We keep getting asked for a cargo drone that travels in an ordinary van. The customers are mountain crews and line builders who sling tools and parts to places without a road. I want a folding coaxial octocopter frame, sold with its motors, speed controllers and flight electronics, about 50 a year. It's a mid-priced working machine: cost matters, but a dropped load costs more.

It lifts 40 kg on a release hook under the middle. The customer adds two 12-cell packs (44.4 V, 22 kg together, strapped on underneath), 38-inch propellers (10 mm pilot, four M5 on a 28 mm circle), the hook, the aerials and the GNSS mast. The frame itself should stay under 45 kg. Full thrust should be at least 1.7 times the loaded weight, and the structure should take 1.5 times full thrust without yielding. With the propellers turning it has to fit a 3.5 m pad. Folded, it has to fit a 1,000 x 1,200 mm pallet and be no more than 700 mm high.

One person must be able to unfold it with one hand tool and nothing loose to lose in the grass, on ground that slopes up to 10 degrees. It must survive a 3 g landing and a shower. If one motor stops it still has to come down under control, and one shorted controller mustn't take the others with it. Somebody standing on either side must be able to make it safe, but a broken wire there must never stop the motors in the air.

**Design reasoning**

## What the arms have to carry

I estimate the frame at 35 kg and size it for 40. With packs and cargo that makes 102 kg, or 1,000 N. The motors are chosen for 1,950 N together, so one arm pulls up to 488 N.

Four arms with a motor above and below each tip put the rotor axes 1,005 mm from the centre. Neighbouring axes are then 1,421 mm apart, so 965 mm propellers clear each other by 456. The middle keeps a free circle of 522 mm radius, which holds the body and a rack whose corners lie at 482. Over the blade tips the aircraft measures 2,010 + 965 = 2,975 mm.

A 3 g landing puts 3 × 1,000 / 4 = 750 N on each leg.

## Getting two metres onto a pallet

| Choice | Option | Result |
|---|---|---|
| Fold | Arms swing down at the body | The motor's far edge is 797 mm from a hinge at the body's edge, and the arm is 465 above the ground: it doesn't fit |
| | Arms swing sideways at the body | The hinge carries 488 × 0.727 = 355 N m, and opposite arms need about 1,200 mm: no margin |
| | Arms unplug | 16 heavy power contacts to part each time, and loose arms |
| | **Sideways elbow halfway out** | 232 N m at most; power leads stay connected |
| Elbow lock | Plain cross pin | 0.1 mm of play on a 57 mm lever is 0.8 mm at the rotor |
| | **Taper-nosed screw** | Takes up the play |
| Arm tube | Carbon fibre | Lighter, but dearer, and the estimated mass doesn't need it |
| | **Aluminium extrusion** | Takes dowels in its own wall |

The elbows sit at 575 mm on two opposite arms and 530 on the other two. They fold 135 and 150.5 degrees. The folded motors of neighbouring arms then lie 225 mm apart, with 85 between their 140 mm bells. The outboard pair opens first and closes last.

## An arm tube thick only where it works

The tube is an eight-sided section of 40 × 70 mm, with 1.5 mm sides and 3 mm top and bottom (I 210,000 mm⁴, Z 6,000 mm³). At the outermost clamp, 270 mm from the centre, the moment is 488 × 0.735 = 359 N m, or 60 MPa. The edge of a dowel hole there sees about three times as much, 180 MPa. At 1.5 times full thrust it is 270 MPa, past a yield of 240, so that edge would yield locally.

The tip rises 4.5 mm at full thrust. With 5.8 kg there the tube alone bounces at √(109,000 / 5.8) / (2π) = 22 Hz, well under the 70 Hz of a rotor at 4,200 rpm. But hover is at most 44.4 × 52 / 7 / (2π) = 52 Hz, and each start passes through 22. Elbow and body will lower that figure, so a whole arm has to be run through all speeds.

Four split clamps hold each arm between two 2 mm plates, 88 mm apart. Dowels in the outer three pass the bending on: 488 × 1.005 / 0.067 = 7.3 kN above and below, 2.4 kN a dowel. A dowel's chamfer leaves 2.4 mm of contact in the tube's wall, so that is 169 MPa of bearing.

## An elbow without play or loose parts

The pivot stands 31 mm beside the arm's middle, so the sleeves' end faces meet squarely when open. In flight these faces press at the top, and the lower lock screw holds the bottom: 232 N m / 57 mm = 4 kN. Its hardened nose is almost 10 mm across, which gives about 52 MPa of shear. A plain journal takes the side load, so the M8 stem doesn't.

Each screw moves 5 mm in four turns and is captive in its cap. It is flush when locked and stands 5 mm proud when open, so a missed lock shows. All eight take the same 4 mm key.

Disc springs press two fibre washers with 3,900 N. At a friction of 0.3 that holds 2 × 3,900 × 0.3 × 6.6 mm = 15 N m. An outer arm of about 6.3 kg on a 10 degree slope asks for 5.

## Rotors

Each motor is a frameless set in our own housing, driving the propeller directly. It gives 0.095 N m an ampere: 7.6 N m at 80 A and 13.4 peak at 140 A. Hover should need about 7 N m, so near the rated 7.6 that a long one at full load has to be tested for heat.

A 6002 bearing, held on both rings, takes the thrust both ways, 244 N on average. A 6902 slides on a wave washer, so heat can't load the pair. Each motor sits on a saddle with four side screws and comes off with it.

## Current, leads and the stop

Hover takes about 8 × 52 = 420 A. Each pack feeds half into copper bars of 22 × 5 mm; the plus bar's necks, 60 mm² each, see 3.5 A/mm². Each controller has its own 125 A fuse.

Power leads of 10 mm² run inside the arms. Folding pulls 82 or 72 mm of lead round the pivot (35 mm × 135 degrees, or 27.5 mm × 150.5). A shock cord draws this back as the arm opens, to keep it from between the end faces; folding trials must show that it does.

A latching switch in each side wall shorts all eight throttle signals to ground when pressed. A broken switch lead bars arming and does nothing in flight.

## Legs, packs and hook

Legs of 25 × 45 × 1.2 mm tube lean out 10 degrees. At 750 N the lean puts 130 N across the foot. Even over the whole 311 mm to the top collar that is 26 MPa, plus 5 of direct load, against 170.

The skids run through the shoes to 250 mm fore and aft, with a sole under each end. On feet that ended with the shoes, at 174, the half-opened frame would tip on a slope of about 8 degrees. A leg's whole load at a skid's end adds 750 × 0.099 = 74 N m, or 63 MPa if the leg alone takes it.

The packs strap to hollow 10 mm rods. The hook hangs from two 16 mm bars, which see 125 MPa at 3 g.

## How 50 a year gets made

That is 200 arms and 400 motors. It pays for simple extrusion dies, but not for casting moulds.

| Pieces | Material | Process and what it asks |
|---|---|---|
| Body plates | 6061-T6 | Laser-cut, edges chamfered; flat |
| Arm tubes, inserts | 6061-T6 | Extruded, sawn, drilled or tapped in jigs; constant section |
| Legs, cross tubes, skids, rods | 6063-T6 | Extruded, sawn; thin even walls |
| Collars, leg sleeves | 6061-T6 | One extruded profile, two lengths |
| Elbow halves | 7075-T6 | Milled from several sides; pivot reamed in line |
| Clamps, saddles, risers, shoes, controller cases | 6061-T6 | Milled; tool radii in pockets |
| Motor bases, caps | 6061-T6 | Turned; seats in one chucking |
| Shafts, pivot pins, lock screws | Stainless 420 | Turned and ground |
| Rack, gusset, cargo and controller plates | Phenolic laminate | Routed; they carry cargo, packs and landings, so their holes have to be worked out at 3 g |
| Covers, hood, tip caps, elbow grommets | PA12 | Powder-printed; no tooling |
| Busbars; their blocks | Copper; acetal | Laser-cut; milled |

Bought: motor sets, controller boards, bearings, fuses, pack sockets, switches, flight controller, receiver, straps and fasteners.

## Putting it together and taking it apart

1. Slip the arm straps on the lower cross tubes, wound up, and bond their eyes there; bond collars and sleeves to their tubes in a jig; screw on the rack plates, gussets, rods and bars; then bond the skids, with their shoes, to the legs.
2. Build the body on its bottom plate: risers, side walls, busbars, then the inner arms in their clamps.
3. Lower the body onto the rack and screw the risers from outside.
4. Build the outer arms complete and pin them at the elbows.
5. Draw the leads through to the hub, fit the electronics and close the top plate.

With the top plate and the busbar covers off, a driver reaches the screws of all eight controller fuses.

## Check against the brief

- **Folded size:** met, 898 × 1,059 × 604 mm against 1,000 × 1,200 × 700, with the propellers off.
- **Pad:** met, 2,975 mm against 3,500.
- **Frame under 45 kg:** to be tested. The estimate is 35 kg, and the solid metal may bring it to 40. The thicker arm and leg tubes come on top, so the pieces' masses have to be added up.
- **40 kg and 1.7 times weight:** 1.9 times on paper, for seconds at peak torque; to be tested. The hover current assumes efficient propellers.
- **1.5 times full thrust:** missed on paper at the edge of the arm tube's outermost dowel hole, 270 MPa against 240. Elbow and body are to be load-tested. The tube's top and bottom must be thicker than 3 mm; how much has to be worked out with the dowels' push included, and it adds weight.
- **3 g landing:** leg tubes hold at 26 + 5 + 63 = 94 MPa against 170 while four legs share the load. If two take it all, as on a slope, that doubles to 188 and they yield, so their walls must be thicker than 1.2 mm. A drop test must prove the joints.
- **10 degree slope:** met. The feet reach 250 mm fore and aft. With just the two front arms open, the four tips lie 662 mm forward of balance in sum; at 5.8 kg each that moves the centre of mass 662 × 5.8 / 35 = 110 mm, and with the mass at arm height (250 − 110) / 465 puts tipping at about 17 degrees. With feet of 174 mm it would be about 8.
- **One person, one tool, nothing loose:** met at the elbows, not yet at the propellers. These come off for transport, and their M5 screws would be loose. Retaining washers of 10 × 1 mm, which must come in the box but aren't in the model yet, are to keep the screws in the propellers. Recesses of 10.5 × 1.2 mm in the hubs take the washers, so that the propellers still seat flat. M5 cap screws take the same 4 mm key as the elbows. The straps round the folded arms would be loose too, so each has a sewn eye round a lower cross tube, bonded there. For flight it must be wound up there and buckled, because its 1.2 m would reach the blades. Forgotten, it can foul a rotor, so a keeper that can't be missed has to be designed.
- **One motor out:** to be tested. Its partner needs 250 N at full load and gives about 244, for seconds only, so expect a descent, not a hover. The cargo may have to be released first; the partner then needs 62 × 9.81 / 4 = 152 N. To keep the cargo on, the flight controller is set to stop also the opposite arm's motor that turns against the failed one, so that six share the load at 1,000 / 6 = 167 N each. That takes 9.2 N m, above the rated 7.6, so a test must show how long the motors stand it. The speed controllers report nothing back, so it must also show that the flight controller finds the failed motor and stops the right one.
- **One shorted controller:** separate fuses; to be tested. They break 2,500 A; the customer has to say whether the packs can give more.
- **Safe from either side, broken wire harmless:** met by the circuit while the propellers stand still, missed once they turn. The switches can then be reached only through the 456 mm gap between blade tips, so the transmitter's stop switch has to serve. Each side needs a hand-held radio stop with a guarded button, which grounds the throttles from beyond the blades. Its circuit has to be worked out, since neither a lost signal nor any single fault in it may stop the motors; it costs a second receiver. The power itself is cut only by drawing the packs' plugs.
- **Shower:** to be tested. Controllers are potted, but the motors are open, and the hood and busbar covers have gaps; whatever fails under spray has to be sealed.
- **50 a year:** the processes suit it, but the hours for 200 arms and 400 motors have to be worked out.
- **Cost:** not costed; pieces, dies and hours must be priced before release.

Two trade-offs remain. Nothing latches a folded arm, so it must be strapped for the road. The metal plates screen radio, so aerials must stand outside the body.

The model that follows doesn't have the thicker arm and leg tubes, the propellers' washers, the straps' keepers or the radio stops yet. I won't release it until these and the descent on six motors are settled.

design.py (build123d, millimetres) builds the pieces and their assembly, and ends with product, the parts list, where each made piece names the folder of its shop programs. Its other words: bodies: what moves as one, the first standing still; joins: how the copies of a body hold; joints: a tree, each at 0 in the pose drawn; after: joints that move first; holds_by: the pair that keeps a setting, or hand, or load; stops: copies that meet at the end of a range; followers: pushed along until they touch; cables: drawn only; order: each copy with the way it comes from, and how far; show: about six seconds of the product at work; carries: the load of its use; yearly: how many are made in a year; spec: the ratings, loads, sizes and flows of such a product; drives: what moves each axis; tools: tool points with their payload; balances: it walks, flies, swims or balances. Part 1 of 4:

FILE: design.py
"""Folding coaxial octocopter, cargo frame: four arms, eight motors, a rail rack on splayed legs."""

import math
from functools import cache

from build123d import *


# Threads
PITCH = {3: 0.5, 4: 0.7, 5: 0.8, 6: 1, 8: 1.25}
CORE = {3: 2.5, 4: 3.3, 5: 4.2, 6: 5, 8: 6.8}
CLEAR = {3: 3.4, 4: 4.5, 5: 5.5, 6: 6.6}
RUN_OUT = 2  # pitches of thread past a screw's tip, and of drilled hole past the thread
DRILL_POINT = 0.3  # times the diameter
LEAD_IN = 0.5
BOND, WIDE_BOND = 0.1, 0.2  # play a side of milled faces, and of extruded or printed ones
DOWEL_PRESS = 0.02

# Body
LAMINATE = "phenolic laminate"
PLATE = 3
THIN_PLATE = 2
BODY_PLATE = 2  # top and bottom plate
BODY_BREAK = 0.3  # on their cut edges, for hands and cables
DECK_Z = 421  # upper face of the bottom plate
BODY_H = 88
ARM_Z = DECK_Z + BODY_H / 2
WAIST, WAIST_FLAT, WAIST_R = 181, 92, 40
LOBE_END, LOBE_HALF, LOBE_R = 278, 29, 5
DECK_EDGE, DECK_FLAT = 212, 160
WINDOW_X, WINDOW_W, WINDOW_L = 65.5, 16, 24
WINDOW_R = 1.6  # round corners in the loaded sheet
STRAP_Y, STRAP_L, STRAP_W = 69, 32, 3.5
PORT_X, PORT_Y, PORT_D = 43, 187, 24

# Root clamps
CLAMP_STATIONS = (68, 92, 170, 270)
CLAMP_T, CLAMP_W, CLAMP_SPLIT = 12, 48, 0.3
CLAMP_EAR_W, CLAMP_EAR_H, CLAMP_EAR_R = 74, 9, 4.5
CLAMP_BOLTS, PLATE_BOLTS = 64, 35
PLATE_SCREW_L, CLAMP_SCREW_L = 10, 16
PLATE_THREAD = PLATE_SCREW_L - BODY_PLATE
KEY_STATIONS = CLAMP_STATIONS[1:]  # dowels above and below pass an arm's bending to the plates; the first clamp is too near the tube's end for them
KEY_D, KEY_L, KEY_PLAY = 6, 12, 0.1  # pressed flush with the clamp's foot, where the plate backs them

# Side walls
WALL_X, WALL_T, WALL_L, WALL_BOLTS = 161.5, 8, 100, 80
WALL_VENT_Y, WALL_VENT_Z, WALL_VENT_W, WALL_VENT_H, WALL_VENT_R = -10, 61, 60, 22, 5
SWITCH_Y, SWITCH_Z, SWITCH_D, SWITCH_PITCH, SWITCH_L = 37, 60, 16, 1, 33  # panel switch M16 x 1
SWITCH_HEAD_D, SWITCH_HEAD_H, BUTTON_D, BUTTON_H = 18, 2, 12, 2

# Arms: (heading, distance of the elbow, side to which it folds, fold)
OUTBOARD_ELBOW, INBOARD_ELBOW = 575, 530
OUTBOARD_FOLD, INBOARD_FOLD = 135, 150.5
ARMS = {
    "front right": (-45, OUTBOARD_ELBOW, -1, OUTBOARD_FOLD),
    "rear left": (135, OUTBOARD_ELBOW, -1, OUTBOARD_FOLD),
    "front left": (225, INBOARD_ELBOW, 1, INBOARD_FOLD),
    "rear right": (45, INBOARD_ELBOW, 1, INBOARD_FOLD),
}
ROTOR_REACH = 1005
ARM_W, ARM_H, ARM_CORNER, ARM_R = 40, 70, 12, 6
ARM_WEB, ARM_CROWN, ARM_BORE_CORNER, ARM_BORE_R = 1.5, 3, 9.7, 4.5  # the extrusion is thick at top and bottom, where bending and the dowels load it
TUBE_ROOT = CLAMP_STATIONS[0] - CLAMP_T / 2
TUBE_TIP = 30  # beyond the rotor axis
INSERT_L, INSERT_SIDE, INSERT_WALL, INSERT_CORNER = 34, 5.5, 1.5, 5
INSERT_WAIST_H, INSERT_WAIST_R = 20, 1.5  # between the rows of screws its sides are thin
INSERT_BOLTS, INSERT_BOLT_Z = (6, 28), 14  # from the tube's end, and from its middle
GROMMET_X, GROMMET_HOLE, GROMMET_BORE, GROMMET_D, GROMMET_LIP = -200, 22, 18, 26, 2
CORD_AT, CORD_HOLE = 80, 4.5  # for the shock cord's knot, between the first two clamps
TIP_CAP_T, TIP_SPIGOT, TIP_WALL, TIP_PLAY = 2, 3.5, 1.6, 0.35

# Elbows
SLEEVE_W, SLEEVE_H, SLEEVE_CORNER, SLEEVE_R = 46, 76, 14, 1
PIVOT_Y = 31
BUTT = 11  # the sleeves' end faces meet this far inboard of the pivot
INNER_SLEEVE, OUTER_SLEEVE, BULKHEAD = 42, 60, 4
EAR_R, EAR_T, EAR_NOTCH_R, HORN_L = 8, 6.5, 12, 14
TONGUE_ROOT_R, LUG_ROOT_R = 6.5, 2  # where tongues and lugs leave their sleeves
LUG_T, FORK_GAP, FORK_GAP_R, FORK_PLAY = 13, 8.5, 3.5, 1
PASSAGE_W, PASSAGE_H, PASSAGE_R, LINER_WALL, LINER_EDGE = 32, 28, 6.5, 1.8, 1.2
PIN_D, PIN_PLAY, PIN_HEAD_D, PIN_HEAD_H, PIN_KEY, PIN_KEY_DEPTH = 8, 0.03, 11, 4, 4, 2.5
PIN_SHANK, PIN_THREAD, PIN_THREAD_L, PIN_RELIEF_D, PIN_RELIEF_W = SLEEVE_H + 2, 8, 14.5, 6.2, 2.5
FRICTION_BORE, FRICTION_D, FRICTION_T = 10.2, 16, 1
POST_BORE, POST_D, POST_SEAT_D, POST_SEAT = 9, 14, 10.1, 3  # the bushes stop in its ends, and centre it
DISCS, DISC_SPRING_D, DISC_SPRING_BORE, DISC_SPRING_T, DISC_FREE_RISE, DISC_RISE = 4, 16, 8.2, 0.9, 0.35, 0.1  # DIN 2093 A 16
LOCK_D, LOCK_PLAY, LOCK_BODY_L, LOCK_THREAD, LOCK_KEY, LOCK_KEY_DEPTH = 10, 0.03, 11, 8, 4, 4
LOCK_TURNS, LOCK_LIFT, LOCK_RELIEF_D, LOCK_RELIEF_W = 4, 0.5, 6.2, 1.6
LOCK_SEAT_D, LOCK_SEAT_L, LOCK_TAPER = 9.9, 5, 1 / 10
FLUTES, FLUTE_D, FLUTE_DEPTH, FLUTE_L = 6, 3, 0.5, 4
PLUNGER_Z, PLUNGER_GAP, SPOT_FACE_D = 28.5, 0.2, 6
KEEPER_D, KEEPER_PITCH, KEEPER_L, KEEPER_FLATS, KEEPER_CORNERS, KEEPER_HEAD_H = 14, 1, 4.5, 16, 18, 4  # the lock cap
KEEPER_RELIEF_D, KEEPER_RELIEF_W, KEEPER_RECESS_D = 12.6, 1.6, 10.4
LUG_Z = SLEEVE_H / 2 - LUG_T
EAR_Z = LUG_Z - FRICTION_T
FORK_X = EAR_R + FORK_PLAY
INNER_SEAT, OUTER_SEAT = -BUTT - BULKHEAD, FORK_X + BULKHEAD  # where the tubes end
LOCK_TRAVEL = LOCK_TURNS * PITCH[LOCK_THREAD]
LOCK_Z, LOCK_DEPTH = EAR_Z + LOCK_LIFT, LOCK_TRAVEL - LOCK_LIFT  # the nose's tip when open, and its depth in the tongue when locked
LOCK_L = SLEEVE_H / 2 + KEEPER_HEAD_H - EAR_Z + LOCK_DEPTH  # flush with its cap when locked, proud when open
LOCK_BORE = LOCK_SEAT_D - LOCK_TAPER * LOCK_SEAT_L
KEEPER_STOP = LOCK_Z + LOCK_BODY_L - SLEEVE_H / 2
KEEPER_TAP, KEEPER_HOLE = KEEPER_L + 1.5 * KEEPER_PITCH, KEEPER_L + 3 * KEEPER_PITCH
PLUNGER_Y = LOCK_D / 2 + PLUNGER_GAP
SPOT_FACE_Y = PLUNGER_Z + SPOT_FACE_D / 2 + LEAD_IN + SLEEVE_CORNER - (SLEEVE_W + SLEEVE_H) / 2  # a whole flat in the sleeve's sloping corner
STACK_H = DISCS * DISC_SPRING_T + DISC_RISE

# Motor saddles
SADDLE_L, SADDLE_W, SADDLE_TOP, SADDLE_SPLIT, SADDLE_EDGE, SADDLE_BORE = 60, 50, 44, 1, 3, 24
SADDLE_WEB, SADDLE_COUNTERBORE = 5, 9

# Motors, from the base's seat
MOTOR_D, MOTOR_H = 140, 60
MOTOR_BOLTS, MOTOR_SCREW_L = 42, 14  # four M5
PAD_D, NECK_D, NECK_Z, DISC_D, DISC_LOW, DISC_TOP, DISC_EDGE = 56, 64, 6, 138, 8.5, 12.5, 2
SPOKES, SPOKE_W, SPOKE_FROM, SPOKE_TO, SPOKE_R = 18, 4, 36, 63, 3
BOSS_D, STATOR_Z, TOWER_D, TOWER_TOP, BASE_BORE = 56, 24, 42, 51, 24
DOWEL_D, DOWEL_L, DOWEL_AT, DOWEL_IN = 3, 10, 24.5, 6
BEARING_BORE, BEARING_Z, SMALL_BEARING_Z, SEAL_SINK = 15, 38, 7, 0.3
BEARING_D, BEARING_W, BEARING_SPLIT, BEARING_SEAL = 32, 9, 20.4, 28  # 6002, sealed, clearance C3: held on both rings, it takes the thrust
SMALL_BEARING_D, SMALL_BEARING_W, SMALL_BEARING_SPLIT, SMALL_BEARING_SEAL = 28, 7, 19.2, 24.5  # 6902, sealed: it slides in its seat, on a wave washer
SMALL_BALL_D, RACE_PLAY = 4, 0.05
SEAT_D, SMALL_SEAT_D, JOURNAL_D, RELIEF_BORE = BEARING_D - 0.01, SMALL_BEARING_D + 0.01, BEARING_BORE + 0.005, 28.5  # M7, H7 and k5
CLIP_SLOT, SHAFT_SLOT = 1.3, 1.1  # DIN 472 and DIN 471
COLLET_D, SHAFT_END = 20, 4
SPACER_PLAY, SPACER_D, SPACER_COLLAR_D, SPACER_COLLAR_W, SPACER_LEAD_IN = 0.1, 19, 28, 2, 0.8  # the collar centres it in the tower until the shaft comes
STATOR_D, STATOR_H, SLOTS, YOKE_D, YOKE_BORE, STATOR_HUB_D = 126, 20, 36, 92, 82, 58
TOOTH_W, SHOE_W, SHOE_T, STATOR_SPOKES, STATOR_SPOKE_W, COIL_T, COIL_END = 4, 9, 2, 6, 6, 1.9, 5
AIR_GAP, POLES, MAGNET_W, MAGNET_H, MAGNET_CARRIER = 0.5, 42, 8, 22, 0.6
RING_Z, RING_TOP, RING_BORE = 14, 49, 134
MAGNET_PLAY, STATOR_PLAY, CAP_PRESS = 0.06, 0.06, 0.09  # all three go in with retaining compound
PUTTY_Z, PUTTY_W, PUTTY_DEPTH = 16, 4, 1  # each bell is balanced to G2.5 with putty, in this groove and inside the cap's rim
CAP_T, CAP_EDGE, CAP_BORE, CAP_SPIGOT = 3, 1.5, 126, 4
VENTS, VENT_PILLAR, VENT_Z = 8, 14, RING_TOP - LEAD_IN
VENT_END_D, VENT_PATH = 25, 74.5  # the vents narrow inward with the disc cutter's curve
FLANGE_D, FLANGE_T, FLANGE_ROOT, UNDERCUT_W, UNDERCUT_DEPTH = 40, 5, 1, 2, 0.3
HUB_D, HUB_H, HUB_FOOT_D, HUB_FOOT_H = 42, 17, 46, 2.5
PILOT_D, PILOT_H, PILOT_PLAY = 10, 18, 0.03  # propeller: pilot 10, four M5 on a circle of 28
HUB_BOLTS, HUB_TURN, HUB_COUNTERBORE, HUB_SINK, HUB_SCREW_L = 28, 22.5, 7.5, 4.5, 20
PROP_THREAD, PILOT_THREAD = 8, 8
PROP_RECESS_D, PROP_RECESS = 10.5, 1.2  # for the washers that keep the screws in the propeller
CAP_Z = MOTOR_H - CAP_T
CLIP_Z = BEARING_Z + BEARING_W
SPACER_Z = SMALL_BEARING_Z + SMALL_BEARING_W
SPACER_L = BEARING_Z - SPACER_Z
VENT_SWEEP = 180 / VENTS - math.degrees(math.asin(VENT_PILLAR / MOTOR_D) + math.acos((MOTOR_D ** 2 / 4 + VENT_PATH ** 2 - VENT_END_D ** 2 / 4) / MOTOR_D / VENT_PATH))
PILOT_TOP = MOTOR_H + HUB_H + PILOT_H

# Speed controllers: own z points away from the arm
ESC_X, ESC_L, ESC_W, ESC_BODY, ESC_H, ESC_R = -96, 110, 48, 21, 30, 2
FINS, FIN_FIRST, FIN_PITCH, FIN_T = 6, 41, 9, 3
BULGE_FROM, RIB_PITCH, RIB_GROOVE, RIB_DEPTH, RIB_L = -11.5, 12, 3, 1.5, 30
ESC_BOLT_X, ESC_BOLT_Y, ESC_SEAT, ESC_COUNTERBORE, ESC_SCREW_L = 50, 19, 18, 6, 25
ROOM_L, ROOM_W, ROOM_H, ROOM_R, WELL_L, WELL_H, WELL_X = 90, 42, 17, 4.5, 30, 26, -30
LEAD_Z, LEAD_PITCH, NOTCH_W, NOTCH_H, NOTCH_PLAY = 8, 10, 8, 13, 0.5
ESC_PLUG_L, ESC_PLUG_W, ESC_PLUG_H, ESC_POLES = 17, 28, 12, 16  # sunk in the case's end
ESC_NOSE_L, ESC_SHROUD, ESC_KEY, ESC_BARB, ESC_BARB_L = 9, 1.5, 3, 0.4, 2
ESC_BOARD_L, ESC_BOARD_W, ESC_BOARD_Z, BOARD_T, CAPACITOR_D = 86, 38, 13, 1.6, 10
STRAP_T, STRAP_SIDE, STRAP_BAND, STRAP_TOP, STRAP_SPLIT, STRAP_EAR = 13, 27, 3, 26, 0.5, 4
STRAP_BOLT_Y, STRAP_STAGGER, STRAP_FOOT = 23.5, 3, 10
PHASE_PLUG_D, PHASE_PLUG_L = 9, 48

# Rack and legs
TRESTLE_Y, TRESTLE_GAP = 151, 40
RACK_END, RACK_LOW, RACK_TIP_TOP, RACK_TOP, RACK_R = 449, 307, 355, 394, 5
RACK_SHOULDER, RACK_STEP_X, RACK_STEP_Z = 291, 307, 384
LEG_T, LEG_W, LEG_CORNER, LEG_R = 25, 45, 6, 4
LEG_WALL = 1.2  # legs, cross tubes and skids
BEAM_Z, BRACE_Z = 362, 132
COLLAR_L, COLLAR_H, COLLAR_R, COLLAR_BOLT_X, COLLAR_BOLT_Z = 32, 54, 1, 8.5, 22
RECESS_H, RECESS_DEPTH, RECESS_R = 36, 5.3, 4.5  # in both sides of collars, sleeves and risers, under the plates
BEAM_COLLAR_X, BRACE_COLLAR_X, RISER_X = 275, 279, (-150, 0, 150)
RISER_BOLT_X, RISER_BOLT_Y = 8, 12
RISER_WINDOW_W, RISER_WINDOW_H, RISER_WINDOW_Z = 32, 15, 35.5
LEG_X, LEG_Z, LEG_LEAN = 307, 295, 10  # a point on the leg's axis, from which the next sizes run down
LEG_COLLAR_AT, LEG_SLEEVE_AT, SHOE_AT = -19, 180, 232
LEG_SLEEVE_L, LEG_SLEEVE_PITCH = 80, 27
GUSSET_TOP, GUSSET_LOW, GUSSET_RIM, GUSSET_R = 165, 103, 1.5, 2
SHOE_L, SHOE_THICK, SHOE_SOCKET = 60, 46, 24
SKID_AT, SKID_HALF, SOLE_W, SOLE_L = 42, 250, 44, SHOE_THICK  # the skids run through the shoes, so that the half-opened frame stands on a slope
TOE_W, TOE_TOP = 28, SKID_AT + LEG_T / 2 - SHOE_L  # soles under the skids' ends, from the shoe's lower face
ARM_STRAP_X, ARM_STRAP_W, ARM_STRAP_ROLL = 200, 25, 10
SHOE_RECESS_AT, SHOE_RECESS_L, SHOE_RECESS_H, SHOE_RECESS_DEPTH = 11.5, 17, 48, 8  # in the inboard face
DRAIN_D, DRAIN_L, DRAIN_DROP = 4, 16, 0.5  # passes under the leg's end, and lets rain out of the open tube
RAIL_X, RAIL_GAUGE, ROD, ROD_R, ROD_L, ROD_TOP = (137, 228, 411), 31, 10, 1.5, 366, 314
ROD_WALL, ROD_PORT = 1, 6.5  # square tube: a spacer passes the lower wall, so that the screw clamps the upper one alone
HANGER_H, HANGER_NOTCH, HANGER_BOLT_Z, NOTCH_CLEAR = 14, 5, 7, 0.2
HANGER_WINDOW_W, HANGER_WINDOW_L, HANGER_WINDOW_R = 20, 34, 4.5
RACK_SCREW_L, ROD_SCREW_L = 10, 16
CARGO_W, CARGO_TOP, CARGO_LOW, CARGO_R = 218, 333, 247, 8
CARGO_BOLT_X, CARGO_BOLT_Z, BAR_X, BAR_Z, BAR_D, BAR_SCREW_L = (-40, 0, 40), 320, 50, 265, 16, 16
STOP_D, STOP_W, STOP_GAP, STOP_PLAY, STOP_SCREW = 28, 12, 32, 0.05, 6  # set collars DIN 705 A 16, between which the cargo's hook hangs
BEAM_HALF, BRACE_HALF = BEAM_COLLAR_X + COLLAR_L / 2, BRACE_COLLAR_X + COLLAR_L / 2
LEG_TOP = LEG_COLLAR_AT - COLLAR_L / 2
LEG_L = SHOE_AT + SHOE_SOCKET - LEG_TOP
BAR_HALF = TRESTLE_Y + TRESTLE_GAP / 2 - PLATE
RISER_TOP = DECK_Z - BODY_PLATE - BEAM_Z
RISER_LEG = (TRESTLE_GAP - LEG_T) / 2 - BOND

# Power distribution
PACK_VOLTS = 44.4
BUS_T, BUS_W, BUS_R, BUS_JOG, BUS_END, BUS_PAD_W, BUS_PAD_Y, BUS_TAP_X, BUS_BOLT_X = 5, 22, 2, 105, 148, 18, 12, 124, 139
RETURN_BORE, RETURN_D, RETURN_LUG_AT, RETURN_LUG_SIDE = 46, 76, 26.5, 14  # a ring, so that a driver reaches both ends of every fuse
MIDI_AT, MIDI_SIDE, MIDI_BOLTS, MIDI_BLADE_W, MIDI_BLADE_T, MIDI_BODY, MIDI_PLAY = 30, 6.5, 30, 11, 0.8, (16, 12, 8), 0.5  # MIDI fuse, ISO 8820-5 SF 30
PILLAR_D, PILLAR_THREAD = 12, 7
BLOCK_X, BLOCK_T, BLOCK_L, BLOCK_H, BLOCK_BOLTS, BLOCK_SCREW_L = 96, 16, 56, 16, 42, 60
SOCKET_W, SOCKET_H, SOCKET_R, SOCKET_KEY, SOCKET_IN, SOCKET_OUT, SOCKET_PLAY = 46, 34, 6, 12, 6, 16, 0.2
SOCKET_FLANGE_W, SOCKET_FLANGE_T, SOCKET_BOLTS, TAB_T, TAB_W = 68, 3, 58, 3, 14
CONTACT_D, CONTACT_BORE, CONTACT_DEPTH, CONTACT_SINK, ENTRY_D = 12, 8, 20, 6, 8.4  # sleeves, sunk where no finger or ring reaches them
POWER_LUG = (10, 1.1, 21, 6.7, 4.5, 8)  # DIN 46234 5-10: palm width and thickness, length, tube, its bore and length
SMALL_LUG = (8, 0.8, 16, 3.6, 2, 6)
STUD_HOLE, LUG_SCREW_L, CONTACT_SCREW_L = 5.3, 8, 10
FUSE_L, FUSE_W, FUSE_Y = 30, 9, 55
COVER_WALL, COVER_PLAY, COVER_SIDE, COVER_THROAT, COVER_BOX, COVER_STEP = 1.6, 0.3, 63, 15, 26, 101
COVER_WINDOW_W, COVER_WINDOW_H, COVER_SLOT_W, COVER_SLOT_H, COVER_SLOT_X, COVER_SLOT_Z = 38, 42, 3, 22, (5, 11, 17), 30
COVER_EARS, FOOT_R, FOOT_T = [(12, 68.5), (113, -31.5)], 4.5, 2.5
BUS_Z = (BLOCK_H - BUS_T, 2 * BLOCK_H - BUS_T)  # undersides of plus and minus above the deck
SOCKET_Z = sum(BUS_Z) / 2 + BUS_T + TAB_T / 2
COVER_H = 3 * BLOCK_H + COVER_PLAY + COVER_WALL

# Avionics
TRAY_L, TRAY_W, TRAY_R, TRAY_BOLT_X, TRAY_BOLT_Y = 64, 50, 5, 27, 20
DAMPER_D, DAMPER_H, DAMPER_THREAD = 8, 12, 5
PILOT_BOX, RECEIVER_BOX, RECEIVER_Y, PLUG_H = (44, 42, 16), (44, 24, 12), -92, 4
PILOT_PLUGS = {"supply A": (-15, -14), "supply B": (15, -14), "upper": (-8, -1), "lower": (8, -1), "radio": (0, -14), "GNSS and compass": (0, 13)}
BOARD_Y, BOARD_L, BOARD_W, BOARD_R, BOARD_BOLT_X, BOARD_BOLT_Y, BOARD_HOLE = 137, 132, 66, 3, 61, 28, 3.2
THROTTLE_PLUGS = [(x, -28) for x in (25, 15, -35, -45, -25, -15, 35, 45)]
BOARD_PLUGS = {"pack A": (-56, 16), "pack B": (56, 16), "supply A": (-22, -6), "supply B": (22, -6), "upper": (-10, -15), "lower": (10, -15),
               "switch A": (-55, -15), "switch B": (55, -15), "payload": (0, -28)}
HOOD_WALL, HOOD_PLAY, HOOD_H, HOOD_DOOR_W, HOOD_DOOR_H, HOOD_NOTCH_W, HOOD_NOTCH_Y, HOOD_EAR_X = 2, 1, 39, 56, 35, 14, -15, 74.5
HEADER_H = 7
LEAD_PLUG, LEAD_PLUG_AT, LEAD_PLUG_TURN = (10, 13, 6), (-159, -209), 35

# Circlips DIN 472 32 x 1.2 and DIN 471 15 x 1, bush 8 x 10 x 10, spring washer DIN 127 M5, wave washer, ball plunger M5 x 12, standoff M3 x 10 and spacer M3 x 10
INTERNAL_CIRCLIP_T = 1.2  # ring thickness
INTERNAL_CIRCLIP_LUG = 5.4  # height of the lugs, across the ring
INTERNAL_CIRCLIP_B = 3.2  # ring's width opposite the gap
INTERNAL_CIRCLIP_HOLE = 2.5  # plier holes
INTERNAL_CIRCLIP_GROOVE = 33.7  # groove diameter
INTERNAL_CIRCLIP_GAP = 6.6  # gap between the lugs, fitted
EXTERNAL_CIRCLIP_T = 1  # ring thickness
EXTERNAL_CIRCLIP_LUG = 3.6  # height of the lugs, across the ring
EXTERNAL_CIRCLIP_B = 2.2  # ring's width opposite the gap
EXTERNAL_CIRCLIP_HOLE = 1.7  # plier holes
EXTERNAL_CIRCLIP_WIDE = 3.4  # width of a lug, along the ring
EXTERNAL_CIRCLIP_GROOVE = 14.3  # groove diameter
EXTERNAL_CIRCLIP_GAP = 3.3  # gap between the lugs, fitted
WRAPPED_BUSH_BORE = 8  # shaft diameter
WRAPPED_BUSH_OD = 10  # housing bore, H7: the bush is sold oversize
WRAPPED_BUSH_L = 10  # length
WRAPPED_BUSH_WALL = 1.0  # wall thickness
WRAPPED_BUSH_CH = 0.6  # length of the 20 degree lead-in outside
SPRING_WASHER_OD = 9.2  # outer diameter, greatest
SPRING_WASHER_S = 1.2  # thickness, pressed flat
SPRING_WASHER_B = 1.8  # width of the section
WAVE_WASHER_OD = 27.6  # outer diameter
WAVE_WASHER_ID = 23  # inner diameter
WAVE_WASHER_T = 0.3  # sheet thickness
WAVE_WASHER_HIGH = 1.4  # working height; it is 3.4 when free
BALL_PLUNGER_D = 5  # thread, M
BALL_PLUNGER_L = 12  # body length, without the nose
BALL_PLUNGER_NOSE = 3  # ball diameter
BALL_PLUNGER_S = 0.9  # stroke; the nose stands out as far
BALL_PLUNGER_SLOT = 0.8  # screwdriver slot's width
BALL_PLUNGER_DEEP = 0.9  # depth of the slot
HEXAGON_STANDOFF_M = 3  # thread, major diameter
HEXAGON_STANDOFF_L = 10  # length
HEXAGON_STANDOFF_AF = 5.5  # width across flats
HEXAGON_STANDOFF_DEPTH = 5.0  # thread depth from each end; half of L where it runs right through
ALUMINIUM_SPACER_D = 6  # outer diameter
ALUMINIUM_SPACER_BORE = 3.2  # plain bore
ALUMINIUM_SPACER_L = 10  # length
ALUMINIUM_SPACER_EDGE = 0.2  # edge break outside
ALUMINIUM_SPACER_LEAD = 0.15  # chamfer of the bore
ROD_GRIP = ROD_WALL + ALUMINIUM_SPACER_L

# Cables
POWER_D, SIGNAL_D, WIRE_D, CORD_D = 6.5, 2.5, 2, 4  # supply and phase leads are 10 mm2, in silicone
CORE_SPREAD, SUPPLY_Z, SIGNAL_Z = 3.4, 3.4, 8.5  # in the tube
WAVE_FROM, WAVE_HALVES, WAVE_H, LASHING = 110, 4, 7, 12  # the slack in the inner tube, which is least with the arm folded
LOOP_SHIFT = {OUTBOARD_ELBOW: -4, INBOARD_ELBOW: 3.5}  # toward the pivot

LOW, HIGH = (Align.CENTER, Align.CENTER, Align.MIN), (Align.CENTER, Align.CENTER, Align.MAX)
BOTH = (1, -1)
UPRIGHT, FLIPPED, TURNED = Rot(0, 0, 0), Rot(180, 0, 0), Rot(0, 0, 180)
X, Y, Z = Vector(1, 0, 0), Vector(0, 1, 0), Vector(0, 0, 1)


def facing(point, way):
    """A place whose z points out of the work."""
    return Location(Plane(origin=point, z_dir=way))


def polar(radius, angle):
    return radius * math.cos(math.radians(angle)), radius * math.sin(math.radians(angle))


def turned(point, angle):
    return tuple(Vector(point).rotate(Axis.Z, angle))[:2]


def circle_of(diameter, count, first):
    return [polar(diameter / 2, first + 360 * k / count) for k in range(count)]


def corners(x, y):
    return [(a * x, b * y) for a, b in ((1, 1), (-1, 1), (-1, -1), (1, -1))]


def on_leg(down, out):
    """x and z of a point of the right leg."""
    return tuple(Vector(LEG_X, LEG_Z) + Vector(turned((out, -down), LEG_LEAN)))[:2]


def thread_depth(size, engaged):
    return engaged + RUN_OUT * PITCH[size]


def drill_depth(size, engaged):
    return engaged + 2 * RUN_OUT * PITCH[size]


def sunk(diameter, depth):
    Cylinder(diameter / 2, depth, align=HIGH, mode=Mode.SUBTRACT)


def drilled(diameter, depth):
    sunk(diameter, depth)
    with Locations((0, 0, -depth)):
        Cone(0, diameter / 2, DRILL_POINT * diameter, align=HIGH, mode=Mode.SUBTRACT)


def tapped(size, engaged):
    drilled(CORE[size], drill_depth(size, engaged))
    sunk(size, thread_depth(size, engaged))


def lead_in(diameter):
    Cone(diameter / 2, diameter / 2 + LEAD_IN, LEAD_IN, align=HIGH, mode=Mode.SUBTRACT)


def octagon(width, height, corner, radius, grow=0):
    with BuildSketch() as section:
        Rectangle(width + 2 * grow, height + 2 * grow)
        chamfer(section.vertices(), corner + grow * (2 - math.sqrt(2)))
        fillet(section.vertices(), radius + grow)
    return section.sketch


def arm_section(grow=0):
    return octagon(ARM_W, ARM_H, ARM_CORNER, ARM_R, grow)


def arm_bore(grow=0):
    return octagon(ARM_W - 2 * ARM_WEB, ARM_H - 2 * ARM_CROWN, ARM_BORE_CORNER, ARM_BORE_R, grow)


def leg_section(grow=0):
    return octagon(LEG_T, LEG_W, LEG_CORNER, LEG_R, grow)


def leg_bore():
    return leg_section(-LEG_WALL)


def sleeve_section():
    return octagon(SLEEVE_W, SLEEVE_H, SLEEVE_CORNER, SLEEVE_R)


def passage_section(grow=0):
    with BuildSketch() as section:
        RectangleRounded(PASSAGE_W + 2 * grow, PASSAGE_H + 2 * grow, PASSAGE_R + grow)
    return section.sketch


def rounded_outline(points):
    """A polygon of (x, y, corner radius)."""
    with BuildSketch() as outline:
        Polygon(*[p[:2] for p in points], align=None)
        for radius in sorted({p[2] for p in points}):
            fillet([v for v in outline.vertices() if any(p[2] == radius and math.dist(p[:2], (v.X, v.Y)) < 0.01 for p in points)], radius)
    return outline.sketch


def revolved(points):
    """A half section of (radius, z), ready to revolve."""
    with BuildSketch(Plane.XZ) as section:
        Polygon(*points, align=None)
    return section.sketch


def mouth(part, axis, end):
    """The rim of the largest opening in a piece's end face."""
    face = part.faces().filter_by(axis).group_by(axis)[end].sort_by(SortBy.AREA)[-1]
    return face.inner_wires().sort_by(SortBy.LENGTH)[-1].edges()


def tube_holes(end, way, half_width):
    """The eight screws at a tube's end, which looks along way."""
    return [facing((end - way * x, side * half_width, z * INSERT_BOLT_Z), side * Y) for side in BOTH for z in BOTH for x in INSERT_BOLTS]


def side_holes(stations):
    return [facing((x, side * TRESTLE_GAP / 2, z * COLLAR_BOLT_Z), side * Y) for side in BOTH for z in BOTH for x in stations]


# Hole patterns, each in its own piece
CLAMP_PLATE_HOLES = [Pos(0, side * PLATE_BOLTS / 2, BODY_H / 2) for side in BOTH]
CLAMP_KEY_HOLE = Pos(0, 0, BODY_H / 2)
CLAMP_EAR_HOLES = [Pos(0, side * CLAMP_BOLTS / 2, CLAMP_EAR_H) for side in BOTH]
WALL_EDGE_HOLES = [facing((0, side * WALL_BOLTS / 2, BODY_H * (1 + up) / 2), up * Z) for up in BOTH for side in BOTH]
WALL_FACE_HOLES = [facing((WALL_T / 2, side * SOCKET_BOLTS / 2, SOCKET_Z), X) for side in BOTH]
COLLAR_HOLES = side_holes((-COLLAR_BOLT_X, COLLAR_BOLT_X))
LEG_SLEEVE_HOLES = side_holes((-LEG_SLEEVE_PITCH, 0, LEG_SLEEVE_PITCH))
RISER_HOLES = [Pos(x, y, RISER_TOP) for x, y in corners(RISER_BOLT_X, RISER_BOLT_Y)]
RISER_BLIND_HOLES, RISER_LEG_HOLES = ([h for h in COLLAR_HOLES if h.position.Z * z > 0] for z in BOTH)
HANGER_SIDE_HOLES = [facing((x * RAIL_GAUGE / 2, side * TRESTLE_GAP / 2, HANGER_BOLT_Z), side * Y) for side in BOTH for x in BOTH]
HANGER_ROD_HOLES = [facing((x * RAIL_GAUGE / 2, 0, 0), -Z) for x in BOTH]
ROD_HOLES = [Pos(0, y * TRESTLE_Y, ROD) for y in BOTH]
ROD_PORTS = [facing((0, y * TRESTLE_Y, 0), -Z) for y in BOTH]
DRAIN_HOLE = facing((SHOE_SOCKET + DRAIN_DROP, SHOE_THICK / 2, 0), Y)
BAR_HOLES = [facing((0, y * BAR_HALF, 0), y * Y) for y in BOTH]
STOP_HOLE = facing((0, -STOP_D / 2, 0), -Y)
SADDLE_SIDE_HOLES = [h for h in tube_holes(TUBE_TIP, 1, SADDLE_W / 2) if h.position.Z > 0]
STRAP_TOP_HOLES = [Pos(-STRAP_STAGGER, side * STRAP_BOLT_Y, STRAP_TOP) for side in BOTH]
STRAP_SIDE_HOLES = [facing((STRAP_STAGGER, side * STRAP_SIDE, z * ESC_BOLT_Y), side * Y) for side in BOTH for z in BOTH]
MOTOR_HOLES = circle_of(MOTOR_BOLTS, 4, 45)
HUB_HOLES, PROP_HOLES = circle_of(HUB_BOLTS, 4, HUB_TURN), circle_of(HUB_BOLTS, 4, -HUB_TURN)
ESC_HOLES = corners(ESC_BOLT_X, ESC_BOLT_Y)
PHASE_NOTCHES = [k * LEAD_PITCH for k in (-1, 0, 1)]
BRANCHES = [(arm[0], side) for arm in ARMS.values() for side in BOTH]
BUS_HOLES = [turned((MIDI_AT - MIDI_BOLTS / 2, side * MIDI_SIDE), heading) for heading, side in BRANCHES] + [(s * x, s * BUS_PAD_Y) for s in BOTH for x in (BUS_TAP_X, BUS_BOLT_X)]
RETURN_HOLES = [turned((RETURN_LUG_AT, side * RETURN_LUG_SIDE), heading) for heading, side in BRANCHES] + [(s * x, -s * BUS_PAD_Y) for s in BOTH for x in (BUS_TAP_X, BUS_BOLT_X)]
PILLAR_HOLES = [turned((MIDI_AT + MIDI_BOLTS / 2, side * MIDI_SIDE), heading) for heading, side in BRANCHES]
PLUNGER_HOLES = [facing((0, SPOT_FACE_Y, up * PLUNGER_Z), -Y) for up in BOTH]
FLUTE_CENTRES = circle_of(LOCK_D + FLUTE_D - 2 * FLUTE_DEPTH, FLUTES, 90)

# Frames
ROOTS = [Rot(0, 0, heading) * Pos(0, 0, ARM_Z) for heading, _, _, _ in ARMS.values()]
ELBOWS = [root * Pos(reach, 0, 0) for root, (_, reach, _, _) in zip(ROOTS, ARMS.values())]
PIVOTS = [elbow * Pos(0, side * PIVOT_Y, 0) for elbow, (_, _, side, _) in zip(ELBOWS, ARMS.values())]
FOLDED = [pivot * Rot(0, 0, side * fold) * Pos(0, -side * PIVOT_Y, 0) for pivot, (_, _, side, fold) in zip(PIVOTS, ARMS.values())]
TIPS = [folded * Pos(ROTOR_REACH - reach, 0, 0) for folded, (_, reach, _, _) in zip(FOLDED, ARMS.values())]
HANDS = [UPRIGHT if side > 0 else FLIPPED for _, _, side, _ in ARMS.values()]
MOUNTS = [tip * way for tip in TIPS for way in (UPRIGHT, FLIPPED)]
MOTORS = [mount * Pos(0, 0, SADDLE_TOP) for mount in MOUNTS]
ESCS = [mount * Pos(ESC_X, STRAP_SIDE + THIN_PLATE, 0) * Rot(-90, 0, 0) for mount in MOUNTS]
STRAPS = [tip * Pos(ESC_X, 0, 0) * way * Pos(ESC_BOLT_X - STRAP_STAGGER, 0, 0) for tip in TIPS for way in (UPRIGHT, TURNED)]
CLAMPS = [root * Pos(x, 0, 0) for root in ROOTS for x in CLAMP_STATIONS]
DECK = Pos(0, 0, DECK_Z)
WALLS = [DECK * way * Pos(WALL_X, 0, 0) for way in (UPRIGHT, TURNED)]
SIDE_WALLS = [DECK * Pos(x * WALL_X, 0, 0) for x in BOTH]  # both switches lie toward the rear
TRESTLES = [way * Pos(0, -TRESTLE_Y, 0) for way in (UPRIGHT, TURNED)]  # own -y points outward
SIDES = [trestle * way for trestle in TRESTLES for way in (UPRIGHT, TURNED)]
LEG = Pos(LEG_X, 0, LEG_Z) * Rot(0, 90 - LEG_LEAN, 0)
LEGS = [side * LEG for side in SIDES]
BEAM_COLLARS = [Pos(x * BEAM_COLLAR_X, 0, BEAM_Z) for x in BOTH]
RISERS = [Pos(x, 0, BEAM_Z) for x in RISER_X]
LEG_COLLARS = [way * LEG * Pos(LEG_COLLAR_AT, 0, 0) for way in (UPRIGHT, TURNED)]
HANGERS = [Pos(side * x, 0, ROD_TOP) for side in BOTH for x in RAIL_X]
BRACE_COLLAR, LEG_SLEEVE = Pos(BRACE_COLLAR_X, 0, BRACE_Z), LEG * Pos(LEG_SLEEVE_AT, 0, 0)
STANDING = Rot(90, 0, 0)  # a plate on edge

RACK_HOLES = [at * h for at in BEAM_COLLARS + RISERS + LEG_COLLARS for h in COLLAR_HOLES]
RAIL_HOLES = [at * h for at in HANGERS for h in HANGER_SIDE_HOLES]
GUSSET_HOLES = [BRACE_COLLAR * h for h in COLLAR_HOLES] + [LEG_SLEEVE * h for h in LEG_SLEEVE_HOLES]
TOP_HOLES = [at * h for at in CLAMPS for h in CLAMP_PLATE_HOLES] + [at * h for at in WALLS for h in WALL_EDGE_HOLES[:2]]
BOTTOM_HOLES = [at * FLIPPED * h for at in CLAMPS for h in CLAMP_PLATE_HOLES] + [at * h for at in WALLS for h in WALL_EDGE_HOLES[2:]]
DECK_HOLES = [trestle * at * h for trestle in TRESTLES for at in RISERS for h in RISER_HOLES]
BLOCK_HOLES = corners(BLOCK_X, BLOCK_BOLTS / 2)
TRAY_HOLES = corners(TRAY_BOLT_X, TRAY_BOLT_Y)
BOARD_HOLES = [(x, BOARD_Y + y) for x, y in corners(BOARD_BOLT_X, BOARD_BOLT_Y)]
EAR_HOLES = [(x * HOOD_EAR_X, BOARD_Y) for x in BOTH] + [(s * x, s * y) for s in BOTH for x, y in COVER_EARS]
CARGO_HOLES = [(x, CARGO_BOLT_Z) for x in CARGO_BOLT_X]


def in_plan(holes):
    return [(h.position.X, h.position.Y) for h in holes]


def in_front(holes):
    return [(h.position.X, h.position.Z) for h in holes if h.position.Y < 0]


def pierced(outline, holes, thickness=PLATE):
    """A flat plate with its round holes, {diameter: centres}."""
    with BuildPart() as plate:
        with BuildSketch():
            add(outline)
            for diameter, centres in holes.items():
                with Locations(*centres):
                    Circle(diameter / 2, mode=Mode.SUBTRACT)
        extrude(amount=thickness)
    return plate.part


# ---- Body

LOBE = [(*turned((LOBE_END, side * LOBE_HALF), 45), LOBE_R) for side in (-1, 1)]
SIDE_EDGE = [(WAIST, -WAIST_FLAT, WAIST_R), (WAIST, WAIST_FLAT, WAIST_R)]


def body_sheet(outline, holes):
    """Top or bottom plate, with broken edges round its outline and openings; screw holes are {diameter: centres}."""
    with BuildPart() as plate:
        with BuildSketch():
            add(outline)
        extrude(amount=BODY_PLATE)
        chamfer(plate.edges().filter_by(Plane.XY), BODY_BREAK)
        with BuildSketch():
            for diameter, centres in holes.items():
                with Locations(*centres):
                    Circle(diameter / 2)
        extrude(amount=BODY_PLATE, mode=Mode.SUBTRACT)
    return plate.part


@cache
def make_top_plate():
    with BuildSketch() as outline:
        add(rounded_outline([(*turned((x, y), angle), r) for angle in range(0, 360, 90) for x, y, r in SIDE_EDGE + LOBE]))
        with Locations((WINDOW_X, 0), (-WINDOW_X, 0)):
            RectangleRounded(WINDOW_W, WINDOW_L, WINDOW_R, mode=Mode.SUBTRACT)
        with Locations((0, STRAP_Y)):
            SlotOverall(STRAP_L, STRAP_W, mode=Mode.SUBTRACT)
    return body_sheet(outline.sketch, {CLEAR[4]: in_plan(TOP_HOLES)})


@cache
def make_bottom_plate():
    quarter = LOBE + [(DECK_FLAT, DECK_EDGE, LOBE_R)]
    half = SIDE_EDGE + quarter + [(-x, y, r) for x, y, r in reversed(quarter)]
    with BuildSketch() as outline:
        add(rounded_outline(half + [(-x, -y, r) for x, y, r in half]))
        with Locations(*corners(PORT_X, PORT_Y)):
            Circle(PORT_D / 2, mode=Mode.SUBTRACT)
    return body_sheet(outline.sketch, {CLEAR[4]: in_plan(BOTTOM_HOLES + DECK_HOLES) + BLOCK_HOLES, CLEAR[3]: BOARD_HOLES + EAR_HOLES, CLEAR[5]: PILLAR_HOLES})


def root_clamp(ear_hole):
    with BuildPart() as clamp:
        with BuildSketch(Plane.YZ):
            right = [(CLAMP_EAR_W / 2, CLAMP_SPLIT / 2, LEAD_IN), (CLAMP_EAR_W / 2, CLAMP_EAR_H, LEAD_IN), (CLAMP_W / 2, CLAMP_EAR_H, CLAMP_EAR_R), (CLAMP_W / 2, BODY_H / 2, LEAD_IN)]
            add(rounded_outline(right + [(-y, z, r) for y, z, r in reversed(right)]))
            add(arm_section(), mode=Mode.SUBTRACT)
        extrude(amount=CLAMP_T / 2, both=True)
        with Locations(*CLAMP_PLATE_HOLES):
            tapped(4, PLATE_THREAD)
        with Locations(*CLAMP_EAR_HOLES):
            sunk(ear_hole, CLAMP_EAR_H)
        with Locations(CLAMP_KEY_HOLE):
            sunk(KEY_D - DOWEL_PRESS, BODY_H / 2)
            lead_in(KEY_D)
    return clamp.part


@cache
def make_upper_clamp():
    return root_clamp(CLEAR[4])


@cache
def make_lower_clamp():
    return root_clamp(4)


@cache
def make_side_wall():
    with BuildPart() as wall:
        with BuildSketch(Plane.YZ):
            with Locations((0, BODY_H / 2)):
                RectangleRounded(WALL_L, BODY_H, 2 * LEAD_IN)
            with Locations((0, SOCKET_Z)):
                RectangleRounded(SOCKET_W + 2 * SOCKET_PLAY, SOCKET_H + 2 * SOCKET_PLAY, SOCKET_R, mode=Mode.SUBTRACT)
            with Locations((WALL_VENT_Y, WALL_VENT_Z)):
                RectangleRounded(WALL_VENT_W, WALL_VENT_H, WALL_VENT_R, mode=Mode.SUBTRACT)
            with Locations((SWITCH_Y, SWITCH_Z)):
                Circle(SWITCH_D / 2, mode=Mode.SUBTRACT)
        extrude(amount=WALL_T / 2, both=True)
        with Locations(*WALL_EDGE_HOLES):
            tapped(4, PLATE_THREAD)
        with Locations(*WALL_FACE_HOLES):
            sunk(3, WALL_T)
    return wall.part


# ---- Arms

def tube(section, bore, start, end):
    with BuildPart() as stock:
        with BuildSketch(Plane.YZ.offset(start)):
            add(section())
            add(bore(), mode=Mode.SUBTRACT)
        extrude(amount=end - start)
    return stock.part


def inner_tube_span(reach):
    """From the elbow."""
    return TUBE_ROOT - reach, INNER_SEAT


def outer_tube_span(reach):
    """From the rotor axis."""
    return reach + OUTER_SEAT - ROTOR_REACH, TUBE_TIP


def outer_tube_holes(reach):
    start, end = outer_tube_span(reach)
    return tube_holes(start, -1, ARM_W / 2) + tube_holes(end, 1, ARM_W / 2)


def key_holes(reach):
    return [facing((x - reach, 0, side * ARM_H / 2), side * Z) for side in BOTH for x in KEY_STATIONS]


def cord_hole(reach):
    return facing((CORD_AT - reach, ARM_W / 2, 0), Y)


INNER_TUBE_HOLES = tube_holes(INNER_SEAT, 1, ARM_W / 2)
GROMMET_HOLES = [facing((GROMMET_X, side * ARM_W / 2, 0), side * Y) for side in BOTH]


def inner_tube(reach):
    with BuildPart() as arm:
        add(tube(arm_section, arm_bore, *inner_tube_span(reach)))
        with Locations(*INNER_TUBE_HOLES):
            sunk(CLEAR[4], 2 * ARM_WEB)
        with Locations(*key_holes(reach)):
            sunk(KEY_D + KEY_PLAY, 2 * ARM_CROWN)
        with Locations(cord_hole(reach)):
            sunk(CORD_HOLE, 2 * ARM_WEB)
    return arm.part


def outer_tube(reach):
    with BuildPart() as arm:
        add(tube(arm_section, arm_bore, *outer_tube_span(reach)))
        with Locations(*outer_tube_holes(reach)):
            sunk(CLEAR[4], 2 * ARM_WEB)
        with Locations(*GROMMET_HOLES):
            sunk(GROMMET_HOLE, 2 * ARM_WEB)
    return arm.part


@cache
def make_long_inner_tube():
    return inner_tube(OUTBOARD_ELBOW)


@cache
def make_short_inner_tube():
    return inner_tube(INBOARD_ELBOW)


@cache
def make_short_outer_tube():
    return outer_tube(OUTBOARD_ELBOW)


@cache
def make_long_outer_tube():
    return outer_tube(INBOARD_ELBOW)


INSERT_HALF = ARM_W / 2 - ARM_WEB - WIDE_BOND
INSERT_HOLES = tube_holes(0, 1, INSERT_HALF)


def insert_bore(grow=0):
    return octagon(2 * (INSERT_HALF - INSERT_SIDE), ARM_H - 2 * (ARM_CROWN + WIDE_BOND + INSERT_WALL), INSERT_CORNER, LEG_R, grow)


def insert_hollow():
    with BuildSketch() as hollow:
        add(insert_bore())
        Rectangle(2 * (INSERT_HALF - INSERT_WALL), INSERT_WAIST_H)
        fillet(hollow.vertices().filter_by_position(Axis.Y, -INSERT_BOLT_Z, INSERT_BOLT_Z), INSERT_WAIST_R)
    return hollow.sketch


@cache
def make_tube_insert():
    with BuildPart() as insert:
        with BuildSketch(Plane.YZ):
            add(arm_bore(-WIDE_BOND))
            add(insert_hollow(), mode=Mode.SUBTRACT)
        extrude(amount=-INSERT_L)
        with Locations(*INSERT_HOLES):
            sunk(4, 2 * INSERT_SIDE)
    return insert.part


@cache
def make_tip_cap():
    with BuildPart() as cap:
        with BuildSketch():
            add(arm_section())
        extrude(amount=TIP_CAP_T)
        chamfer(cap.faces().sort_by(Axis.Z)[-1].edges(), LEAD_IN)
        with BuildSketch():
            add(insert_bore(-TIP_PLAY))
            add(insert_bore(-TIP_PLAY - TIP_WALL), mode=Mode.SUBTRACT)
        extrude(amount=-TIP_SPIGOT)
        chamfer(cap.faces().sort_by(Axis.Z)[0].outer_wire().edges(), LEAD_IN)
    return cap.part

def ear_outline(fold):
    """Lock tongue, pivot eye, and the horn on which the folded arm stops."""
    pivot = Vector(0, PIVOT_Y)
    notch = Vector(math.sqrt((EAR_R + EAR_NOTCH_R) ** 2 - (PIVOT_Y / 2) ** 2), PIVOT_Y / 2)
    tongue_end, eye_start = notch.normalized() * EAR_R, pivot + (notch - pivot).normalized() * EAR_R
    eye_end = pivot + Vector(polar(EAR_R, fold - 90))
    horn = eye_end + Vector(polar(HORN_L, fold))
    root_start, root_end = (-BUTT, -EAR_R - TONGUE_ROOT_R), (TONGUE_ROOT_R - BUTT, -EAR_R)
    with BuildSketch() as outline:
        with BuildLine():
            Polyline(eye_end, horn, (-BUTT, horn.Y), root_start)
            RadiusArc(root_start, root_end, TONGUE_ROOT_R)
            Line(root_end, (0, -EAR_R))
            RadiusArc((0, -EAR_R), tongue_end, -EAR_R)
            RadiusArc(tongue_end, eye_start, EAR_NOTCH_R)
            RadiusArc(eye_start, eye_end, -EAR_R)
        make_face()
        fillet(outline.vertices().group_by(Axis.Y)[-1], SLEEVE_R)
    return outline.sketch


KNUCKLE_HOLES = tube_holes(INNER_SEAT, 1, SLEEVE_W / 2)
FORK_HOLES = tube_holes(OUTER_SEAT, -1, SLEEVE_W / 2)


def knuckle(fold):
    with BuildPart() as elbow:
        with BuildSketch(Plane.YZ.offset(-BUTT)):
            add(sleeve_section())
            add(passage_section(), mode=Mode.SUBTRACT)
        extrude(amount=-INNER_SLEEVE)
        with BuildSketch(Plane.YZ.offset(INNER_SEAT)):
            add(arm_section(BOND))
        extrude(amount=-INNER_SLEEVE, mode=Mode.SUBTRACT)
        chamfer(mouth(elbow, Axis.X, 0) + mouth(elbow, Axis.X, -1), LEAD_IN)
        with BuildSketch(Plane.XY.offset(EAR_Z - EAR_T), Plane.XY.offset(-EAR_Z)):
            add(ear_outline(fold))
        extrude(amount=EAR_T)
        for way in (UPRIGHT, FLIPPED):
            with Locations(Pos(0, PIVOT_Y, 0) * way * Pos(0, 0, EAR_Z)):
                sunk(WRAPPED_BUSH_OD, EAR_T)
                lead_in(WRAPPED_BUSH_OD)
            with Locations(way * Pos(0, 0, EAR_Z)):  # the lock screw's taper seat
                sunk(LOCK_BORE, EAR_T)
                Cone(LOCK_BORE / 2, LOCK_SEAT_D / 2, LOCK_SEAT_L, align=HIGH, mode=Mode.SUBTRACT)
        with Locations(*KNUCKLE_HOLES):
            sunk(CLEAR[4], SLEEVE_W / 4)
    return elbow.part


@cache
def make_outboard_knuckle():
    return knuckle(OUTBOARD_FOLD)


@cache
def make_inboard_knuckle():
    return knuckle(INBOARD_FOLD)


def lug_outline():
    with BuildSketch() as outline:
        with Locations((-BUTT, 0)):
            Rectangle(BUTT + EAR_R, PIVOT_Y + EAR_R, align=(Align.MIN, Align.MIN))
        fillet(outline.vertices().group_by(Axis.Y)[-1], EAR_R)
    return outline.sketch


def lug_roots():
    """Each lug's back runs into the sleeve in a radius."""
    with BuildPart() as roots:
        with BuildSketch(Plane.YZ.offset(EAR_R)):
            Rectangle(2 * SLEEVE_W, 2 * SLEEVE_H)
        extrude(amount=-LUG_ROOT_R)
        with BuildSketch(Plane.YZ.offset(EAR_R)):
            add(sleeve_section())
        extrude(amount=2 * LUG_ROOT_R)
        fillet(mouth(roots, Axis.X, 1), LUG_ROOT_R)
        with BuildSketch(Plane.XY.offset(LUG_Z), Plane.XY.offset(-SLEEVE_H / 2)):
            Rectangle(OUTER_SLEEVE, PIVOT_Y, align=(Align.CENTER, Align.MIN))
        extrude(amount=LUG_T, mode=Mode.INTERSECT)
    return roots.part


def ear_gap(side):
    """Open toward the pivot, and closed by the sleeve's outer wall."""
    start, end = -EAR_R - TONGUE_ROOT_R - FORK_PLAY, PIVOT_Y + 2 * EAR_R
    with BuildSketch() as section:
        with Locations(((start + end) / 2, side * (LUG_Z - FORK_GAP / 2))):
            RectangleRounded(end - start, FORK_GAP, FORK_GAP_R)
    return section.sketch


@cache
def make_elbow_fork():
    with BuildPart() as elbow:
        with BuildSketch(Plane.YZ.offset(-BUTT)):
            add(sleeve_section())
            add(passage_section(), mode=Mode.SUBTRACT)
        extrude(amount=OUTER_SLEEVE)
        with BuildSketch(Plane.YZ.offset(OUTER_SEAT)):
            add(arm_section(BOND))
        extrude(amount=OUTER_SLEEVE, mode=Mode.SUBTRACT)
        chamfer(mouth(elbow, Axis.X, 0) + mouth(elbow, Axis.X, -1), LEAD_IN)
        with BuildSketch(Plane.XY.offset(LUG_Z), Plane.XY.offset(-SLEEVE_H / 2)):
            add(lug_outline())
        extrude(amount=LUG_T)
        add(lug_roots())
        for side in BOTH:
            with BuildPart(mode=Mode.SUBTRACT) as gap:
                with BuildSketch(Plane.YZ.offset(-BUTT)):
                    add(ear_gap(side))
                extrude(amount=BUTT + FORK_X)
                fillet(gap.faces().sort_by(Axis.X)[-1].edges(), LUG_ROOT_R)
            with BuildSketch(Plane.YZ.offset(-BUTT)):  # the lead-in over the friction washer
                offset(ear_gap(side), LEAD_IN)
            extrude(amount=LEAD_IN, taper=45, mode=Mode.SUBTRACT)
        for way in (UPRIGHT, FLIPPED):
            with Locations(Pos(0, PIVOT_Y, 0) * way * Pos(0, 0, SLEEVE_H / 2)):
                sunk(PIN_D, LUG_T)
                lead_in(PIN_D)
            with Locations(way * Pos(0, 0, SLEEVE_H / 2)):
                sunk(KEEPER_D, KEEPER_TAP)
                lead_in(KEEPER_D)
                sunk(KEEPER_D - KEEPER_PITCH, KEEPER_HOLE)
                sunk(LOCK_D, LUG_T)
        with Locations(*PLUNGER_HOLES):
            Cylinder(SPOT_FACE_D / 2, SLEEVE_CORNER, align=LOW, mode=Mode.SUBTRACT)
            sunk(BALL_PLUNGER_D, -SPOT_FACE_Y)
        with Locations(*FORK_HOLES):
            sunk(CLEAR[4], SLEEVE_W / 4)
    return elbow.part


def pin_profile():
    """The nut never meets a shoulder: it presses the disc springs, and through them the friction washers."""
    r, shank, head, thread = (PIN_D - PIN_PLAY) / 2, PIN_SHANK, PIN_HEAD_D / 2, PIN_THREAD / 2
    tip = -shank - PIN_THREAD_L
    return [(0, tip), (thread - 1, tip), (thread, tip + 1), (thread, -shank - PIN_RELIEF_W), (PIN_RELIEF_D / 2, -shank - PIN_RELIEF_W), (PIN_RELIEF_D / 2, -shank),
            (r, -shank), (r, 0), (head, 0), (head, PIN_HEAD_H - 1), (head - 1, PIN_HEAD_H), (0, PIN_HEAD_H)]


def socketed(profile, key, depth):
    """A turned piece with a hexagon broached in its top."""
    top = profile[-1][1]
    with BuildPart() as pin:
        revolve(revolved(profile), Axis.Z)
        with Locations((0, 0, top)):
            drilled(key, depth + 1)
        with BuildSketch(Plane.XY.offset(top)):
            RegularPolygon((key + BOND) / 2, 6, major_radius=False)
        extrude(amount=-depth, mode=Mode.SUBTRACT)
    return pin.part


@cache
def make_pivot_pin():
    return socketed(pin_profile(), PIN_KEY, PIN_KEY_DEPTH)


def lock_profile():
    """Taper nose, plain journal, threaded stem: the journal takes the side load, and the taper takes up the play."""
    r, stem, relief, c = (LOCK_D - LOCK_PLAY) / 2, LOCK_THREAD / 2, LOCK_RELIEF_D / 2, LEAD_IN
    tip, nose = LOCK_SEAT_D / 2 - LOCK_TAPER / 2 * (LOCK_DEPTH - c), LOCK_DEPTH + (2 * r - LOCK_SEAT_D) / LOCK_TAPER
    return [(0, 0), (tip - c, 0), (tip, c), (r, nose), (r, LOCK_BODY_L), (relief, LOCK_BODY_L), (relief, LOCK_BODY_L + LOCK_RELIEF_W), (stem, LOCK_BODY_L + LOCK_RELIEF_W),
            (stem, LOCK_L - 2 * c), (stem - 2 * c, LOCK_L), (0, LOCK_L)]


@cache
def make_lock_screw():
    with BuildPart() as screw:
        add(socketed(lock_profile(), LOCK_KEY, LOCK_KEY_DEPTH))
        with Locations(*[(x, y, LOCK_BODY_L) for x, y in FLUTE_CENTRES]):  # for the plunger's ball
            sunk(FLUTE_D, FLUTE_L)
    return screw.part


def keeper_profile():
    bore, recess, outside, relief, c = LOCK_THREAD / 2, KEEPER_RECESS_D / 2, KEEPER_D / 2, KEEPER_RELIEF_D / 2, LEAD_IN
    return [(bore, KEEPER_STOP), (recess, KEEPER_STOP), (recess, -KEEPER_L), (outside - c, -KEEPER_L), (outside, c - KEEPER_L), (outside, -KEEPER_RELIEF_W), (relief, -KEEPER_RELIEF_W),
            (relief, 0), (KEEPER_CORNERS / 2, 0), (KEEPER_CORNERS / 2, KEEPER_HEAD_H - c), (KEEPER_CORNERS / 2 - c, KEEPER_HEAD_H), (bore, KEEPER_HEAD_H)]


def keeper_hexagon():
    with BuildSketch() as hexagon:
        RegularPolygon(KEEPER_FLATS / 2, 6, major_radius=False)
    return hexagon.sketch


@cache
def make_lock_cap():
    """The lock screw's nut, and the stop that keeps it captive."""
    with BuildPart() as cap:
        revolve(revolved(keeper_profile()), Axis.Z)
        extrude(keeper_hexagon(), amount=KEEPER_L, both=True, mode=Mode.INTERSECT)
    return cap.part


def post_profile():
    end, bore, seat, outside, c = EAR_Z - EAR_T, POST_BORE / 2, POST_SEAT_D / 2, POST_D / 2, LEAD_IN
    half = [(outside, end - c), (outside - c, end), (seat + c, end), (seat, end - c), (seat, end - POST_SEAT), (bore, end - POST_SEAT)]
    return half + [(r, -z) for r, z in reversed(half)]


@cache
def make_pivot_spacer():
    with BuildPart() as spacer:
        revolve(revolved(post_profile()), Axis.Z)
    return spacer.part


@cache
def make_elbow_grommet():
    with BuildPart() as grommet:
        with BuildSketch():
            add(passage_section(-WIDE_BOND))
            add(passage_section(-WIDE_BOND - LINER_WALL), mode=Mode.SUBTRACT)
        extrude(amount=BULKHEAD)
        fillet(mouth(grommet, Axis.Z, 0) + mouth(grommet, Axis.Z, -1), LINER_EDGE)
    return grommet.part
